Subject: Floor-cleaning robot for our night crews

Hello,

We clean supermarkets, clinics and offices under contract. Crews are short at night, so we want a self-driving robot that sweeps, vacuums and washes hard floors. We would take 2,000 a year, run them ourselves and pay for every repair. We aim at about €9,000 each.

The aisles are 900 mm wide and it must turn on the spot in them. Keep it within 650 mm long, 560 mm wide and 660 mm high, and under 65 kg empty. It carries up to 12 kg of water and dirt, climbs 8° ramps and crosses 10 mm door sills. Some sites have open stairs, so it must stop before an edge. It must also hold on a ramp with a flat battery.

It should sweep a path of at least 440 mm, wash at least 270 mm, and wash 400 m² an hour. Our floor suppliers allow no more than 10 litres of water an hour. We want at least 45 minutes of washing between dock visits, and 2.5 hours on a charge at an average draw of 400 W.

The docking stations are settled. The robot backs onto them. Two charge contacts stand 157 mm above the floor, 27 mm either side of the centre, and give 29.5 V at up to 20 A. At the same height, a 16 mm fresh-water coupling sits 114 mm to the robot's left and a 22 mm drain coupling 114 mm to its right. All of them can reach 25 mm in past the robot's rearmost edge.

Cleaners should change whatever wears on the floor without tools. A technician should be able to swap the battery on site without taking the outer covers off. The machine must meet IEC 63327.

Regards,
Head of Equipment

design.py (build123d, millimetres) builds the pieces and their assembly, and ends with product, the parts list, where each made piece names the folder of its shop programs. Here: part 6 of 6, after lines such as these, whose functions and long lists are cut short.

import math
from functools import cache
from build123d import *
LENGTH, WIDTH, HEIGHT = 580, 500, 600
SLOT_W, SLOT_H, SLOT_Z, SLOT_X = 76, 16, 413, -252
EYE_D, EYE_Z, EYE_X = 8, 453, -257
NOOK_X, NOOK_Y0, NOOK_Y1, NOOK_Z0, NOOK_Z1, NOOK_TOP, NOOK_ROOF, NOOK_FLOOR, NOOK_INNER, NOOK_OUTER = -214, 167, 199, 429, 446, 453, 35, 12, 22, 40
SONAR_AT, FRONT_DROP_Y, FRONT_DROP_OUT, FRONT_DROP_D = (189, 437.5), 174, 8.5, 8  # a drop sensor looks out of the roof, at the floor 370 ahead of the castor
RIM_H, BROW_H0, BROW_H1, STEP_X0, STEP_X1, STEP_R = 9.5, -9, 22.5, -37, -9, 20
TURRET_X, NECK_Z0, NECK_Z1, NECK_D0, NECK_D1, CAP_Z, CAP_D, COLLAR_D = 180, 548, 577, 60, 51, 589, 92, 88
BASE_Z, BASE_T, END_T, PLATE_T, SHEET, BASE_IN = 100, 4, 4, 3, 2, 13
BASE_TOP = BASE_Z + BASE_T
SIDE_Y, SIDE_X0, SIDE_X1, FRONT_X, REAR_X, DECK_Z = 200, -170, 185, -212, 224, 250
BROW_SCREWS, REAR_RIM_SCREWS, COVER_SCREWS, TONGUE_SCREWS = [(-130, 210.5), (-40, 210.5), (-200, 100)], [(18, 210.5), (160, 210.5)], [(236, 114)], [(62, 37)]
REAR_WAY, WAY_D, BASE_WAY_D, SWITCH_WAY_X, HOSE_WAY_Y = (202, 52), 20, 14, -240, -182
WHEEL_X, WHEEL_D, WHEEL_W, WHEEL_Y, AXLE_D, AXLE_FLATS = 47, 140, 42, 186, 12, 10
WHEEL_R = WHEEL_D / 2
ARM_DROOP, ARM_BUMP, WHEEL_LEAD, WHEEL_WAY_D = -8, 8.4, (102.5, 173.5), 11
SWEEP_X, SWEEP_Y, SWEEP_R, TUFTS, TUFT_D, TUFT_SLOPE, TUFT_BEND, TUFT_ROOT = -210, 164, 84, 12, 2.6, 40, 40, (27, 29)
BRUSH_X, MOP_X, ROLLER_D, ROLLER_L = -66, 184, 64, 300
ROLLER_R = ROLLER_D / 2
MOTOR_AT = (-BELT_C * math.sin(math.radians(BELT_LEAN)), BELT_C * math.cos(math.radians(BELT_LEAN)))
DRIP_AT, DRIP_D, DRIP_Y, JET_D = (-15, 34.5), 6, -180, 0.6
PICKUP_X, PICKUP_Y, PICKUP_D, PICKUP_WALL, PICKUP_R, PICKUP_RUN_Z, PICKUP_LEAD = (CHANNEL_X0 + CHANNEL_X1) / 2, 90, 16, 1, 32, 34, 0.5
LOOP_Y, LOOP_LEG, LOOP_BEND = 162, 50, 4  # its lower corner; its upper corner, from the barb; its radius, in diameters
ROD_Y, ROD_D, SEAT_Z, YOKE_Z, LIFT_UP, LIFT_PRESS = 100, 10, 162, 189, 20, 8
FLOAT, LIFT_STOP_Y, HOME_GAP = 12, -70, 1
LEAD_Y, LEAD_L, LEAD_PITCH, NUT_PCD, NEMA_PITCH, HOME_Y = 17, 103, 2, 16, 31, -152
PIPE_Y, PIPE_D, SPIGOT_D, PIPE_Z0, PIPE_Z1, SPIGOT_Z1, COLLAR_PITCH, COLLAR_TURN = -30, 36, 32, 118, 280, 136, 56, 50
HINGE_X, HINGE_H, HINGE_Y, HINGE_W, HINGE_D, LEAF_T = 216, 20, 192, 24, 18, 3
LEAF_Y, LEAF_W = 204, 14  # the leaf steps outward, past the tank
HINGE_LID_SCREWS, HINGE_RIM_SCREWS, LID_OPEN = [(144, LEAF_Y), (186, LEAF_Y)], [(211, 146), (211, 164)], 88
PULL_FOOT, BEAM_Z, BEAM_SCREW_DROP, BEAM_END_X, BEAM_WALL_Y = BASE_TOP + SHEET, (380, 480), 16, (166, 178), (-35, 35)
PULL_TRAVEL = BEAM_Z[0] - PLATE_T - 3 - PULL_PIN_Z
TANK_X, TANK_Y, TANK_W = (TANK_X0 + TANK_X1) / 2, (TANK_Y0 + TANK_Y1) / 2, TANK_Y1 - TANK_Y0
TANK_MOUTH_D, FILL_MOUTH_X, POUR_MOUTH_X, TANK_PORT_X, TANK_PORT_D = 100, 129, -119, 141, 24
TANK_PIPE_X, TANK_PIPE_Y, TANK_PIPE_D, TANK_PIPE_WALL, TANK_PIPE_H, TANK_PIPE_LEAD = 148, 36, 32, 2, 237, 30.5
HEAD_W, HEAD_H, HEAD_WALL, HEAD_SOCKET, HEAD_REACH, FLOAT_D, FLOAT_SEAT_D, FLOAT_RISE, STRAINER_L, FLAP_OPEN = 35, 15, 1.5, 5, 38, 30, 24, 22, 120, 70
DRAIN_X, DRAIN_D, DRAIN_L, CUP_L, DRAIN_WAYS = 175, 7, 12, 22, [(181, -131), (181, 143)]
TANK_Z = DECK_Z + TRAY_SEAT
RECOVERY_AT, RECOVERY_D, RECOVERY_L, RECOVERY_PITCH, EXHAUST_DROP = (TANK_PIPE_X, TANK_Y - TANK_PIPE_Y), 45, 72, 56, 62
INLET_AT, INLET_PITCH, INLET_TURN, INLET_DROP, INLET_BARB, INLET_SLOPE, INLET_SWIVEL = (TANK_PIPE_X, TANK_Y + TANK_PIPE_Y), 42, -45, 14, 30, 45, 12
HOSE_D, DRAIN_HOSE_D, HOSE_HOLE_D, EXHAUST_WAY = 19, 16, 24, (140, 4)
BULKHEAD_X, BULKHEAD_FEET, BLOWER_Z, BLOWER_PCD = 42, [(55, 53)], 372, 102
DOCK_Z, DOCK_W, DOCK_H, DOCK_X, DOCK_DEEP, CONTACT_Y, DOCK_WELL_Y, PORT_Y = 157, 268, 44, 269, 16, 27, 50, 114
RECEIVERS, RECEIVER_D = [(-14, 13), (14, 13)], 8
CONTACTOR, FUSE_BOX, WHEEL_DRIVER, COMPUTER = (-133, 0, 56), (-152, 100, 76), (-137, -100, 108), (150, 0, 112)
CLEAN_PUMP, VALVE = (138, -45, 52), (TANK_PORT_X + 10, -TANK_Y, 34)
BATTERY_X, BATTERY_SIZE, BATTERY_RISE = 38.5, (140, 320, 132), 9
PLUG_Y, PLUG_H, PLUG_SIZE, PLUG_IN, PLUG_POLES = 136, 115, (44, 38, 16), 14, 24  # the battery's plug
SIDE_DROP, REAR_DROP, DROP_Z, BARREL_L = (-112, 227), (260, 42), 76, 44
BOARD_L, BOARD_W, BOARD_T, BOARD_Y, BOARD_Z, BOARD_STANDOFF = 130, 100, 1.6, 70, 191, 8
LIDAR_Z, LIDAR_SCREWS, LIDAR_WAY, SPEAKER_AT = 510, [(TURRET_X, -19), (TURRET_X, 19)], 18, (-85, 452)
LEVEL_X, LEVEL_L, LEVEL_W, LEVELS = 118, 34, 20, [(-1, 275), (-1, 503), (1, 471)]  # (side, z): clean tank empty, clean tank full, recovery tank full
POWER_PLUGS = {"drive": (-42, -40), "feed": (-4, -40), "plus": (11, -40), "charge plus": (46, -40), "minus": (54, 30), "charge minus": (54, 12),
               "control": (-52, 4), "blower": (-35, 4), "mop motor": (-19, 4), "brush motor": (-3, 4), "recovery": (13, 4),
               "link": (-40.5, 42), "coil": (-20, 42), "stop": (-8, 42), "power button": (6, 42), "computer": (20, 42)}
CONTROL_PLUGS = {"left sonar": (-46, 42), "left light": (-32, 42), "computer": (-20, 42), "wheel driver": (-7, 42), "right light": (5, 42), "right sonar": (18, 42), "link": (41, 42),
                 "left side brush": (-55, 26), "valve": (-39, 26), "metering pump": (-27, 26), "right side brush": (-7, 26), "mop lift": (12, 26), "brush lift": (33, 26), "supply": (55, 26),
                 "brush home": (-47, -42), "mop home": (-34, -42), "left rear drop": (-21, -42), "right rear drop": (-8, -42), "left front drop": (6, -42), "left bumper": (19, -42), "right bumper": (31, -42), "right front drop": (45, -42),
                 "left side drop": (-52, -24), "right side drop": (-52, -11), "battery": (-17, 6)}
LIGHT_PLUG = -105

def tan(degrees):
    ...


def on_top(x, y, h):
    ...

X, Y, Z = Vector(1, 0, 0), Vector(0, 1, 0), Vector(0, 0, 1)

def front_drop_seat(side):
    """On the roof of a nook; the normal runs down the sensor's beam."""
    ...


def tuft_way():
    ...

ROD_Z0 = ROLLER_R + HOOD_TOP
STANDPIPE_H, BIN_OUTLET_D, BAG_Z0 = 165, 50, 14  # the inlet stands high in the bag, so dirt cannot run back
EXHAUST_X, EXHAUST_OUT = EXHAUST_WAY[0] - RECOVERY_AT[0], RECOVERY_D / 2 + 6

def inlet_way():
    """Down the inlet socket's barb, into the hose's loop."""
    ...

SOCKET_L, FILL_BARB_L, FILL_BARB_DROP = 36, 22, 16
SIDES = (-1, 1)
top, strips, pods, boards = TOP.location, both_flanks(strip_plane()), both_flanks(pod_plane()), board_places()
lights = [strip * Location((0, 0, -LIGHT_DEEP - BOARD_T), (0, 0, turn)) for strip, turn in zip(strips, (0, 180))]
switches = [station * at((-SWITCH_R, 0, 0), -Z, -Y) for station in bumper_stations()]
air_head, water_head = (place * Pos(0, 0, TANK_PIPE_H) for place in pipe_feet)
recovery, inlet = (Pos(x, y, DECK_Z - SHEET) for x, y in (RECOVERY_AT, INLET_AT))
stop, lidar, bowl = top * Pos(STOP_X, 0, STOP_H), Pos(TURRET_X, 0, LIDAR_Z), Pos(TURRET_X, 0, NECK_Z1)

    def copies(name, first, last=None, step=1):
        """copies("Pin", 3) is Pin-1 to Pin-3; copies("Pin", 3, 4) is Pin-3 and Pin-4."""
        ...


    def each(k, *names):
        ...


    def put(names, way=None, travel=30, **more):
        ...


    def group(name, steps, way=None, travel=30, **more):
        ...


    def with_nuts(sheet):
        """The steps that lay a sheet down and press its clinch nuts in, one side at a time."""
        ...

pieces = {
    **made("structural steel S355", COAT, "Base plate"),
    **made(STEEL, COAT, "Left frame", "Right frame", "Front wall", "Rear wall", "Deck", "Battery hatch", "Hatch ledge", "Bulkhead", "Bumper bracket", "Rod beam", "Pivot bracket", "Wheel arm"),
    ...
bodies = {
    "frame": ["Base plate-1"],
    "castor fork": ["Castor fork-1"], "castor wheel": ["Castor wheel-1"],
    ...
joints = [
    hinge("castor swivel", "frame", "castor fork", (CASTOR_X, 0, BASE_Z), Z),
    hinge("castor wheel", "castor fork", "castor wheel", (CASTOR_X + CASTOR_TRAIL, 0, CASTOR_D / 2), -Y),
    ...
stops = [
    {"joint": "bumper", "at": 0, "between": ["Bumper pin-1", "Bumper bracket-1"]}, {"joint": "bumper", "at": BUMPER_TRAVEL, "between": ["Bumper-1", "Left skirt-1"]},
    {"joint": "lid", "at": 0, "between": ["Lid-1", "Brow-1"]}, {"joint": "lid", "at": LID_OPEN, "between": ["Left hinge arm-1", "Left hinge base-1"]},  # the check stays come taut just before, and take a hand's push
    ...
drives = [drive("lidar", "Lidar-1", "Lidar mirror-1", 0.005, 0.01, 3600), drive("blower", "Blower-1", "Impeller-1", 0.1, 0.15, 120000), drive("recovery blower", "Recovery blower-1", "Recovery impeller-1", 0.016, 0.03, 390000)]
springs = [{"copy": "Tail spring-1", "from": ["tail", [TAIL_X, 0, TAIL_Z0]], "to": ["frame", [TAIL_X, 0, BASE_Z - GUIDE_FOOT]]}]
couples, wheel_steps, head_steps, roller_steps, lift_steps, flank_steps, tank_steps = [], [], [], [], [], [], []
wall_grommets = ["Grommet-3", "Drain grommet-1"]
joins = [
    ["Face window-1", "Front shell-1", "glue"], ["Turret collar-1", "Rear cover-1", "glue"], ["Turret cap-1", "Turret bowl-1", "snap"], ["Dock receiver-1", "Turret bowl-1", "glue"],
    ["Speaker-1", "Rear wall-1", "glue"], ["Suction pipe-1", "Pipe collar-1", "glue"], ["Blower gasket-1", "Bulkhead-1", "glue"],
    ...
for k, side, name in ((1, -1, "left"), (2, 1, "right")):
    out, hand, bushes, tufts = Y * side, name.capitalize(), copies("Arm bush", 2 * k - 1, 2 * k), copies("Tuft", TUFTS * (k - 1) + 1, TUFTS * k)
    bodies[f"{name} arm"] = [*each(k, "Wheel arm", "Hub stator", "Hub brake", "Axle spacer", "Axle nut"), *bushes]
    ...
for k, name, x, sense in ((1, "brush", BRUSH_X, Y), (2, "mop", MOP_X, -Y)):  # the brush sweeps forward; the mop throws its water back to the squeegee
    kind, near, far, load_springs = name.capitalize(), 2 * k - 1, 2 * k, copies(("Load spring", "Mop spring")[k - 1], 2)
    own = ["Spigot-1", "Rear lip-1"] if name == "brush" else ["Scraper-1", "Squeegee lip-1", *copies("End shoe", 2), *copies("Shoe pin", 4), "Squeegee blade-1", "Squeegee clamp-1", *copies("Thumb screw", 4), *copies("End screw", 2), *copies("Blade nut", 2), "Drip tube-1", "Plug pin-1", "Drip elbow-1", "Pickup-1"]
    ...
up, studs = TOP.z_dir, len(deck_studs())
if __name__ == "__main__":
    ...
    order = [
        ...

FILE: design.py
        put(copies("Deck screw", 3), -Y, 10), put(copies("Deck screw", 4, 6), Y, 10), put(copies("Deck screw", 7, 8), path=[[35, 0, 0], [0, 0, 280]]), put("Suction pipe-1", Z, 400),
        put("Computer-1", path=[[0, 0, 25], [130, 0, 0]]), put(copies("Computer screw", 2), Z, 280),
        *group("rear wall", [*with_nuts("Rear wall"), put(wall_grommets, X, 8), put(["Lidar-1", "Lidar mirror-1"], Z), put(copies("Lidar screw", 2), -Z, 8), put("Speaker-1", -X)], path=[[0, 0, 30], [100, 0, 0]]),
        put(copies("Frame screw", 13, 16), path=[[0, 0, 25], [50, 0, 0]]), put(copies("Deck screw", 9, 10), path=[[-28, 0, 0], [0, 0, 280]]),
        put(copies("Level sensor", 2), Y), put("Level sensor-3", -Y),
        *[step for k, way in ((1, -Z), (2, Z)) for step in group(f"beam {k}", [put(f"Rod beam-{k}"), put(copies("Pull rod bush", 2 * k - 1, 2 * k), way, 10)], X, 110)],
        put(copies("Beam screw", 4), X, 40), put(copies("Beam screw", 5, 8), -Y, 10), put(copies("Beam screw", 9, 12), Y, 10),
        *group("dock", [put("Dock block-1"), put([*copies("Charge contact", 2), "Dock port-1", "Drain port-1", "Power button-1"], X), put(copies("Contact washer", 2) + copies("Rear receiver", 2), -X, 14), put(copies("Contact nut", 2) + copies("Panel nut", 2) + ["Drain nut-1"], -X, 25), put(copies("Lug nut", 2), -X, 10)], X), put(copies("Dock screw", 2), X, 50),
        *group("face", [put("Front shell-1"), put("Face window-1", -X, 10), put(copies("Front drop sensor", 2), -front_drop_seat(1).z_dir, 10), put(copies("Ultrasonic sensor", 2), X, 10)], -X, 280), put(copies("Shell screw", 4), X, 15),
        *flank_steps, put("Brow-1", up, 100), put("Rear rim-1", up, 100), put(copies("Rim screw", 10), up, 10),
        # From here to the dust box, all goes in as it does in service: under the open lid, with the shells and the rim in place
        put("Battery-1", path=[[0, 0, 180], [-110, 0, 0], [0, 0, 260]]), put(copies("Battery screw", 4), Z, 420), put("Battery plug-1", path=[[-45, 0, 0], [0, 0, 320]]),
        *group("hatch", with_nuts("Battery hatch"), path=[[0, 0, 50], [-110, 0, 0], [0, 0, 260]]), put(copies("Hatch screw", 4), Z, 280),
        *group("blower", [*with_nuts("Bulkhead"), put(["Blower-1", "Impeller-1"], X, 40), put(copies("Blower screw", 3), -X, 10), put("Blower gasket-1", -X)], path=[[0, TANK_Y, 0], [0, 0, 280]]),
        *[put(f"Bulkhead screw-{k}", path=[[0, 0, 10], [0, 60 * side, 0], [0, 0, 280]]) for k, side in ((1, -1), (2, 1))],
        *tank_steps,
        *group("dust box", [put("Dust box-1"), put("Filter-1", -X, 12), put(["Dust valve-1", "Dust flap-1"], Z, 80), put("Dust bag-1", Z, 220), put("Dust box lid-1", Z, 15)], Z, 270),
        *group("lid", [put("Lid-1"), *[put(each(1, f"{hand} hinge base", f"{hand} hinge arm"), -up) for hand in ("Left", "Right")], put(copies("Lid screw", 4), -up, 15), put("Ear screw-1", -Y, 12), put("Ear screw-2", Y, 12)], up, 110), put(copies("Hinge screw", 4), up, 15),
        *group("rear cover", [put("Rear cover-1"), put(["Stop button-1", "Stop head-1"], up, 60), put("Stop nut-1", -up, 32), put("Stop contacts-1", -up)], up, 80), put(copies("Cover screw", 2) + copies("Tongue screw", 2), up, 55), put("Turret collar-1", up, 45),
        *group("turret", [put("Turret bowl-1"), put("Dock receiver-1", -X, 22)], Z), put(copies("Turret screw", 2), Z, 8), put("Turret cap-1", Z),
        put("Pull rod-1", Z, 440), put("Pull rod pin-1", -Y, 25), put("Pull rod pin-2", Y, 25), put("Rear shell-1", X, 70), put(copies("Rear screw", 4), X, 40),
        *roller_steps,
        *[step for k, skirt, way, travel in ((1, "Left", -Y, 40), (2, "Right", Y, 40), (3, "Rear", X, 110)) for step in group(f"skirt {k}", [put(f"{skirt} skirt-1"), put(copies("Skirt magnet", 2 * k - 1, 2 * k), -way, 10)], way, travel)],
        *[step for k in (1, 2) for step in group(f"side brush {k}", [put(f"Side brush hub-{k}"), *[put(f"Tuft-{TUFTS * (k - 1) + n + 1}", tuft_way().rotate(Axis.Z, 8 + 360 * n / TUFTS), 10) for n in range(TUFTS)]], -Z, 80)],
        put(copies("Hub screw", 2), -Z, 60),
    ]

    def to(x=None, y=None, z=None, on=None):
        """The next corner of a cable: what isn't named stays; from here on it is fast to the body named."""
        return x, y, z, on

    def reach(point, on=None):
        return to(*point, on)

    def cable(d, colour, start, *moves, on="frame", bend=3.15):
        """Straight runs between the corners, which are rounded to so many diameters."""
        corners, owners = [Vector(start)], [on]
        for *place, body in moves:
            corners.append(Vector(*[old if new is None else new for old, new in zip(corners[-1], place)]))
            owners.append(body or owners[-1])
        ways = [(b - a).normalized() for a, b in zip(corners, corners[1:])]
        through = [(owners[0], corners[0], ways[0])]
        for body, corner, before, after in zip(owners[1:], corners[1:], ways, ways[1:]):
            lead = bend * d * tan(before.get_angle(after) / 2)
            through += [(body, corner - before * lead, before), (body, corner + after * lead, after)]
        through.append((owners[-1], corners[-1], ways[-1]))
        return {"d": d, "finish": f"{colour} rubber", "through": [[body, list(point), list(way)] for body, point, way in through]}

    control, power = ({name: (board * Pos(u, v, BOARD_T)).position for name, (u, v) in plugs.items()} for board, plugs in zip(boards, (CONTROL_PLUGS, POWER_PLUGS)))
    CHANNEL_Y, CORRIDOR_Y, PORT_X, RISER_X = 190, 210, COMPUTER[0] + 35, 205  # beside the battery; outside the frames; the computer's sockets; behind the tanks
    PLUG_X, PLUG_Z, STUD_Z, SOCKET_Z, DOCK_BACK = BATTERY_X - BATTERY_SIZE[0] / 2 + PLUG_IN - PLUG_SIZE[0], BASE_TOP + PLUG_H, BASE_TOP + 52, DECK_Z - SHEET - SOCKET_L, DOCK_X - 22
    MINUS_Y, PLUS_Y, NOOK_WAY_X = PLUG_Y - PLUG_POLES / 2, PLUG_Y + PLUG_POLES / 2, -192.5  # the nooks' leads go down past the deck's corners
    DRIVER_Z, LIFT_Z, DROP_TOP = BASE_TOP + 36, YOKE_Z + 26, DROP_Z + BARREL_L
    EXHAUST_Z, INLET_END = DECK_Z - SHEET - EXHAUST_DROP, inlet.position - Z * INLET_DROP + inlet_way() * INLET_BARB
    FLANKS = ((-1, "left"), (1, "right"))

    def to_board(plug, x):
        """Across the front bay in the plane x, and into a plug."""
        return [to(x=x), to(y=plug.Y, z=plug.Z), reach(plug)]

    def from_computer(y, row, x=RISER_X):
        return [(PORT_X, y, DECK_Z + 6 + 6 * row), to(x=x)]

    # Supply rails
    #   Battery: 25.6 V, by a 50 A plug, which is its isolator, and a 40 A fuse. It feeds the power board's plus stud, and from there the contactor. The dock contacts (20 A)
    #     reach it through a 25 A fuse, an ideal diode and a transistor switch that a comparator, fed by the dock, opens at 29.2 V: they are dead off the dock, and charge a flat or switched-off robot. Its gauge counts the charge, and gives charge,
    #     current and temperature on CAN; the control board also measures its voltage.
    #   Drives: 25.6 V, 35 A, behind the contactor, whose coil runs through both NC contacts of the stop button and a switch of the controller. Wheel driver (2 x 15 A peak);
    #     on the power board fuses for blower (15 A), recovery blower (10 A), brush motor (10 A), mop motor (7.5 A) and control board (10 A).
    #   Logic: 12 V, 3 A, from the power board's converter behind the power button: computer, and through it display and lidar; control board's 5 V and 3.3 V.
    # Drivers and inputs
    #   Hub motors with Hall sensors, encoders and brakes: wheel driver, one 6 mm cable each; it is linked to the control board by CAN. Its brake outputs (2 x 0.6 A) live on
    #     the drive rail, so a stop, a switch-off or a flat battery lets the springs apply the brakes.
    #   Both blowers and the brush motor: built-in drivers; supply and PWM from the power board. Mop motor: MOSFET with a gate driver on the power board; a shunt's comparator
    #     cuts each pulse at 7 A, the controller reads the mean current and stops a roller that drags, and a cut-out guards the winding.
    #   Side brush motors: two current-limiting bridges (3.5 A) on the control board. Pump, valve, lights: its transistors. Lift motors: its two stepper drivers; their screws lock themselves.
    #   Home, drop and ultrasonic sensors, and the bumper switches' break contacts: inputs of the control board.
    #   Lidar, four cameras, display, three dock receivers, level sensors, speaker: the computer, linked to the control board by CAN.
    # Other plugs, ring lugs, hose clips and the ties that hold the runs to the frame are not drawn
    cables = [
        cable(6, "red", (PLUG_X, PLUS_Y, PLUG_Z), to(x=FUSE_BOX[0]), to(y=122, z=170), to(z=BASE_TOP + 27)),
        cable(5, "red", power["feed"], to(x=-180), to(x=-158, y=52, z=180), to(x=CONTACTOR[0], y=11), to(z=STUD_Z)),
        cable(6, "red", (FUSE_BOX[0], power["plus"].Y, BASE_TOP + 27), to(z=power["plus"].Z), reach(power["plus"])),
        cable(5, "red", (CONTACTOR[0] + 2.5, -11, STUD_Z), to(z=180), to(x=-173.5, y=-66), to(z=DRIVER_Z)),
        cable(5, "red", (CONTACTOR[0] - 2.5, -11, STUD_Z), to(z=172), to(x=-164, y=power["drive"].Y), to(x=-186, z=power["drive"].Z), reach(power["drive"])),
        cable(5, "black", (PLUG_X, MINUS_Y, power["minus"].Z), reach(power["minus"])),
        cable(5, "black", (PLUG_X, MINUS_Y, PLUG_Z - 3), to(x=-150), to(x=-173.5, y=-74, z=186), to(z=DRIVER_Z)),
        cable(3, "grey", (PLUG_X, PLUG_Y, PLUG_Z), to(x=-76), to(x=-101, z=241), to(y=-40), to(y=control["battery"].Y, z=control["battery"].Z), reach(control["battery"])),
        cable(3, "black", (CONTACTOR[0], 21, 132), to(y=40), to(x=-157), to(y=power["coil"].Y, z=power["coil"].Z), reach(power["coil"])),
        cable(5, "black", power["control"], to(x=-182), to(y=control["supply"].Y, z=control["supply"].Z), reach(control["supply"])),
        cable(4, "grey", power["link"], to(x=-184), to(y=control["link"].Y), reach(control["link"])),
        cable(3, "grey", (-173.5, -90, DRIVER_Z), to(z=200), to(y=control["wheel driver"].Y, z=control["wheel driver"].Z), reach(control["wheel driver"])),
        *[cable(6, "black", (WHEEL_X + 10, side * WHEEL_LEAD[1], WHEEL_R), to(x=WHEEL_LEAD[0]), to(z=125, on="frame"), to(y=side * 181, z=162), to(x=-101), to(y=y), to(z=DRIVER_Z), on=f"{name} arm") for (side, name), y in zip(FLANKS, (-125, -75))],

        cable(5, "black", (BRUSH_X + MOTOR_AT[0], 76, ROLLER_R + MOTOR_AT[1] + 21), to(z=150), to(x=-128, y=power["brush motor"].Y, z=power["brush motor"].Z, on="frame"), reach(power["brush motor"]), on="brush head"),
        cable(4, "black", Vector(*RECOVERY_AT, 186) + (Y * RECOVERY_D / 2).rotate(Axis.Z, 45), to(x=115, y=129), to(y=CHANNEL_Y - 4), *to_board(power["recovery"], -132)),
        cable(4, "black", (MOP_X + MOTOR_AT[0], 150, ROLLER_R + MOTOR_AT[1] + 21), to(z=150), to(x=116, y=CHANNEL_Y, z=172, on="frame"), *to_board(power["mop motor"], -144), on="mop head"),
        cable(6, "black", (BULKHEAD_X + 106, 0, BLOWER_Z), to(x=REAR_WAY[0] - 3.5), to(y=REAR_WAY[1] - 2, z=320), to(z=224), to(y=CHANNEL_Y - 8), to(x=-137), to(y=150, z=200), *to_board(power["blower"], -137)[1:]),
        cable(4, "black", *from_computer(32, 4, REAR_WAY[0] + 3.5), to(y=REAR_WAY[1] - 3, z=264), to(z=216), to(y=CHANNEL_Y), *to_board(power["computer"], -120)),
        cable(4, "yellow", (stop * Pos(4.4, 6.7, -34)).position, to(z=455), to(x=REAR_WAY[0] + 3.5), to(y=REAR_WAY[1] + 3, z=400), to(z=210), to(y=CHANNEL_Y), to(x=-114), to(y=160, z=236), *to_board(power["stop"], -114)[1:]),
        cable(5, "red", (DOCK_X - 14, CONTACT_Y, DOCK_Z), to(x=230), to(z=190), to(x=217, y=60, z=196), to(y=CHANNEL_Y), *to_board(power["charge plus"], -108)),
        cable(5, "black", (DOCK_X - 14, -CONTACT_Y, DOCK_Z), to(x=236), to(z=203), to(y=30), to(x=212, y=80), to(y=CHANNEL_Y), *to_board(power["charge minus"], -176)),
        cable(3, "black", (DOCK_X - 24, 0, DOCK_Z), to(x=212), to(y=62), to(y=84, z=181), to(y=130), to(x=152, y=CHANNEL_Y), *to_board(power["power button"], -126)),  # it passes inside the recovery hose's loop
        cable(3, "grey", *from_computer(-32, 4, REAR_WAY[0]), to(y=-REAR_WAY[1], z=266), to(z=222), to(y=-CHANNEL_Y), *to_board(control["computer"], -110)),

        *[cable(3, "black", (SWEEP_X, side * SWEEP_Y, BASE_TOP + 90), to(z=208), *to_board(control[f"{name} side brush"], -180 + 4 * side)) for side, name in FLANKS],
        cable(3, "black", (BRUSH_X - 21.15, LEAD_Y, LIFT_Z), to(x=-108), to(x=-140, y=control["brush lift"].Y, z=control["brush lift"].Z, on="frame"), reach(control["brush lift"]), on="brush yoke"),
        cable(3, "black", (MOP_X - 21.15, LEAD_Y, LIFT_Z), to(x=148), to(x=116, y=-30, z=210, on="frame"), to(y=-CHANNEL_Y), *to_board(control["mop lift"], -116), on="mop yoke"),
        cable(3, "black", (CLEAN_PUMP[0] - 14.5, CLEAN_PUMP[1], 125), to(x=114), to(z=168), to(y=-CHANNEL_Y), *to_board(control["metering pump"], -128)),
        cable(3, "black", (VALVE[0] - 13, VALVE[1], 120), to(x=122), to(z=180), to(y=-CHANNEL_Y), *to_board(control["valve"], -134)),
        cable(3, "grey", (BRUSH_X, HOME_Y, ROD_Z0 + LIFT_UP + HOME_GAP + BARREL_L), to(z=154), *to_board(control["brush home"], -140)),
        cable(3, "grey", (MOP_X, HOME_Y, ROD_Z0 + LIFT_UP + HOME_GAP + BARREL_L), to(z=186), to(y=-CHANNEL_Y), *to_board(control["mop home"], -146)),
        *[cable(3, "grey", (REAR_DROP[0], side * REAR_DROP[1], DROP_TOP), to(z=130), to(x=x), to(y=-y), to(x=205, y=-CHANNEL_Y, z=z), *to_board(control[f"{name} rear drop"], bay))
          for (side, name), x, y, z, bay in zip(FLANKS, (231, 226.5), (172, 166), (192, 198), (-152, -158))],
        *[cable(2.5, "grey", seat.from_local_coords((0, 0, -16.5)), reach(seat.from_local_coords((0, 0, -26))), to(x=NOOK_WAY_X, y=side * 181), to(z=218), to(x=-183, y=side * 146, z=206), to(z=z), to(y=plug.Y + side * 12), to(y=plug.Y, z=plug.Z), reach(plug))
          for (side, name), z in zip(FLANKS, (158, 172)) for seat, plug in [(front_drop_seat(side), control[f"{name} front drop"])]],
        *[cable(3, "grey", (SIDE_DROP[0], side * SIDE_DROP[1], DROP_TOP), to(z=146), to(y=side * 176), *to_board(control[f"{name} side drop"], -168)) for side, name in FLANKS],
        *[cable(2.5, "grey", (switch * Pos(0, -9.3, 3.25)).position, to(x=SWITCH_WAY_X + 3), to(z=123), to(x=-215, y=side * 36), to(x=-178), to(y=control[f"{name} bumper"].Y, z=control[f"{name} bumper"].Z), reach(control[f"{name} bumper"])) for (side, name), switch in zip(FLANKS, switches)],
        *[cable(2.5, "grey", (NOOK_X + 14, side * SONAR_AT[0], SONAR_AT[1]), to(x=NOOK_WAY_X + 0.5), to(z=control[f"{name} sonar"].Z + 8), to(x=-178, y=side * 150), to(y=control[f"{name} sonar"].Y), to(x=-190, z=control[f"{name} sonar"].Z), reach(control[f"{name} sonar"])) for side, name in FLANKS],
        *[cable(1.5, colour, (light * Pos(LIGHT_PLUG, core, 0)).position, to(y=side * 207 + core), to(z=204 + core), to(x=-104, y=side * 203 + core), to(y=side * 160), to(y=plug.Y + core, z=plug.Z + 6 + core), to(x=-150, z=plug.Z), reach(plug + Y * core))
          for (side, name), light in zip(FLANKS, lights) for plug in [control[f"{name} light"]] for colour, core in (("red", -1.25), ("black", 1.25))],

        cable(4, "black", *from_computer(22, 1, 212), to(y=CORRIDOR_Y), to(x=-197), to(y=40), to(z=310), to(x=FRONT_X - 8)),
        cable(3, "black", *from_computer(12, 2, 213), to(y=CORRIDOR_Y), to(x=-202), to(y=75), to(z=SLOT_Z), to(x=-236), to(y=45)),
        cable(3, "black", *from_computer(-12, 2, 213), to(y=-CORRIDOR_Y), to(x=-202), to(y=-75), to(z=EYE_Z - 10), to(x=-232), to(y=-17)),
        *[cable(3, "black", *from_computer(side * 20, 3, 210), to(y=side * 205), reach((pod_at * Pos(-side * 62, 5, -10)).position), reach((pod_at * Pos(-side * 30, 5, -10)).position)) for (side, name), pod_at in zip(FLANKS, pods)],
        *[cable(2.5, "grey", *from_computer(y, row, 200), *rise, to(y=side * 176, z=way), to(y=side * (SIDE_Y - 4)), *[to(x=160), to(x=146, z=z + math.copysign(6, way - z))] * (abs(z - way) > 6), to(x=LEVEL_X + LEVEL_L / 2))
          for (side, z), (y, row) in zip(LEVELS, ((-38, 5), (-16, 6), (-9, 6))) for way, rise in [(BEAM_Z[1] + 3, [to(z=BEAM_Z[1] + 3)]) if z > BEAM_Z[0] else (z, [])]],
        *[cable(2.5, "grey", (DOCK_X - 10, y, DOCK_Z + z), to(x=245), to(z=226 + y / 7), to(x=228), to(y=-REAR_WAY[1] + y / 4), to(x=REAR_WAY[0] + 4), to(z=DECK_Z + 16 + y / 4), to(y=-26), to(x=PORT_X)) for y, z in RECEIVERS],
        cable(3, "black", *from_computer(-3, 3, 212), to(z=475), to(x=TURRET_X, y=0), to(z=LIDAR_Z - 5)),
        cable(1.5, "black", *from_computer(3, 3, 216), to(z=490), to(x=TURRET_X + LIDAR_WAY, y=0), to(z=NECK_Z1 + 7), to(x=TURRET_X - NECK_D1 / 2 + 0.9)),
        cable(2.5, "black", *from_computer(-22, 0, 214), to(z=SPEAKER_AT[1] - 20), to(x=206, y=-45, z=SPEAKER_AT[1]), to(y=SPEAKER_AT[0] + 12)),

        # Clean water: the dock fills the tank through its coupling; from there by valve and metering pump to the drip tube
        cable(6, "white", (TANK_PORT_X, FILL_BARB_L - TANK_Y, DECK_Z - SHEET - FILL_BARB_DROP), to(y=-84), to(x=212), to(y=-PORT_Y, z=DOCK_Z), to(x=DOCK_BACK)),
        cable(6, "white", (TANK_PORT_X, -TANK_Y, SOCKET_Z), to(z=BASE_TOP + 46)),

        cable(6, "white", (VALVE[0] + 10, VALVE[1], BASE_TOP + 46), to(z=194), to(x=CLEAN_PUMP[0], y=CLEAN_PUMP[1] - 8), to(z=BASE_TOP + 68)),
        cable(6, "white", (CLEAN_PUMP[0], CLEAN_PUMP[1] + 8, BASE_TOP + 68), to(z=204), to(x=165, y=-80), to(y=-140), to(x=MOP_X + DRIP_AT[0], y=HOSE_WAY_Y, z=160), to(z=ROLLER_R + DRIP_AT[1] + 16, on="mop head")),
        # Dirty water: the recovery blower draws it from the suction channel up a stretch hose into the tank, and blows out under the base; the tank drains to the dock
        cable(HOSE_D, "grey", (MOP_X + PICKUP_X, PICKUP_Y, ROLLER_R + PICKUP_RUN_Z), to(y=LOOP_Y), reach(INLET_END + inlet_way() * LOOP_LEG, "frame"), reach(INLET_END), on="mop head", bend=LOOP_BEND),
        cable(HOSE_D, "grey", (EXHAUST_WAY[0], RECOVERY_AT[1] - EXHAUST_OUT, EXHAUST_Z), to(y=EXHAUST_WAY[1]), to(z=BASE_Z - 2)),
        cable(DRAIN_HOSE_D, "grey", (TANK_PORT_X, TANK_Y, SOCKET_Z), to(z=DOCK_Z), to(x=212, y=PORT_Y), to(x=DOCK_BACK)),
        *[cable(8, "black", (DRAIN_X, side * TANK_Y, DECK_Z - SHEET - CUP_L), to(z=216), to(x, y, 180), to(z=BASE_Z - 2)) for side, (x, y) in zip(SIDES, DRAIN_WAYS)],  # the trays' drains

        *[{"d": 1.5, "finish": "stainless steel", "through": [["lid", list(on_top(HINGE_LID_SCREWS[0][0] - 4, side * LEAF_Y, HINGE_H - 1.5)), [-1, 0, 0]],
                                                             ["frame", list(on_top(REAR_RIM_SCREWS[0][0] + 3.5, side * REAR_RIM_SCREWS[0][1], RIM_H + 1)), [-1, 0, 0]]]} for side in SIDES],
    ]
    product = {
        "name": "Commercial floor cleaning robot",
        "yearly": 2000,
        "pieces": pieces, "bodies": bodies, "joins": joins, "joints": joints, "stops": stops, "couples": couples, "springs": springs, "drives": drives, "cables": cables, "order": order,
        "bends": [each(k, *pair) for k in (1, 2) for pair in (("Switch pad", "Switch lever"), ("Switch pad", "Bumper switch"))],  # the lever gives and trips first, then the foam
        "tools": [{"on": "Deck-1", "at": [0, -TANK_Y, (TANK_Z + LEVELS[1][1]) / 2], "payload_kg": 12}],  # water and dirt
        "rolls": {"along": [-1, 0, 0], "wheels": [["left wheel", "Tyre-1"], ["right wheel", "Tyre-2"], ["castor wheel", "Castor wheel-1"]]},
        "carries": [{"on": ["Tank-1", "Recovery tank-1"], "newtons": 120}],
        "show": [
            {"move": {"brush lift": LIFT_UP, "mop lift": LIFT_UP, "lidar": 360}, "seconds": 0.8},
            {"move": {"brush lift": 0, "mop lift": 0, "lidar": 720}, "light": True, "seconds": 0.8},
            {"move": {"roll": 500, "left side brush": 1440, "right side brush": 1440, "brush roller": 2880, "mop roller": 1440, "blower": 3600, "recovery blower": 3600, "lidar": 2160}, "seconds": 3, "steady": True},
            {"move": {"lid": LID_OPEN}, "seconds": 0.9},
            {"move": {"lid": 0}, "seconds": 0.7},
            {"move": {"pull rod": PULL_TRAVEL}, "seconds": 0.5},
            {"move": {"pull rod": 0}, "seconds": 0.4},
        ],
        "spec": {"size": [LENGTH, WIDTH, HEIGHT], "grams": 53800, "volts": 25.6, "watts": 400, "run_hours": 2.5,
                 "flows": [{"of": "air", "in": [BRUSH_X, PIPE_Y, ROD_Z0], "out": [BRUSH_X - 60, 0, DECK_Z + STANDPIPE_H], "open": {"dust flap": FLAP_OPEN}, "bore": 28},
                           {"of": "water", "in": [FILL_MOUTH_X, -TANK_Y, LEVELS[1][1] - 10], "out": [TANK_PORT_X, -TANK_Y, SOCKET_Z + 3], "bore": 3},
                           {"of": "water", "in": [TANK_X, TANK_Y, TANK_Z + 40], "out": [TANK_PORT_X, TANK_Y, SOCKET_Z + 3], "bore": 8},
                           {"of": "air", "in": list(INLET_END - inlet_way() * 4), "out": [TANK_PIPE_X - HEAD_REACH, INLET_AT[1], water_head.position.Z - 40], "open": {"inlet flap": FLAP_OPEN}, "bore": 11},
                           {"of": "air", "in": [TANK_X, TANK_Y, LEVELS[1][1]], "out": [*RECOVERY_AT, DECK_Z - 10], "open": {"float": 0}, "bore": 11}]},
    }
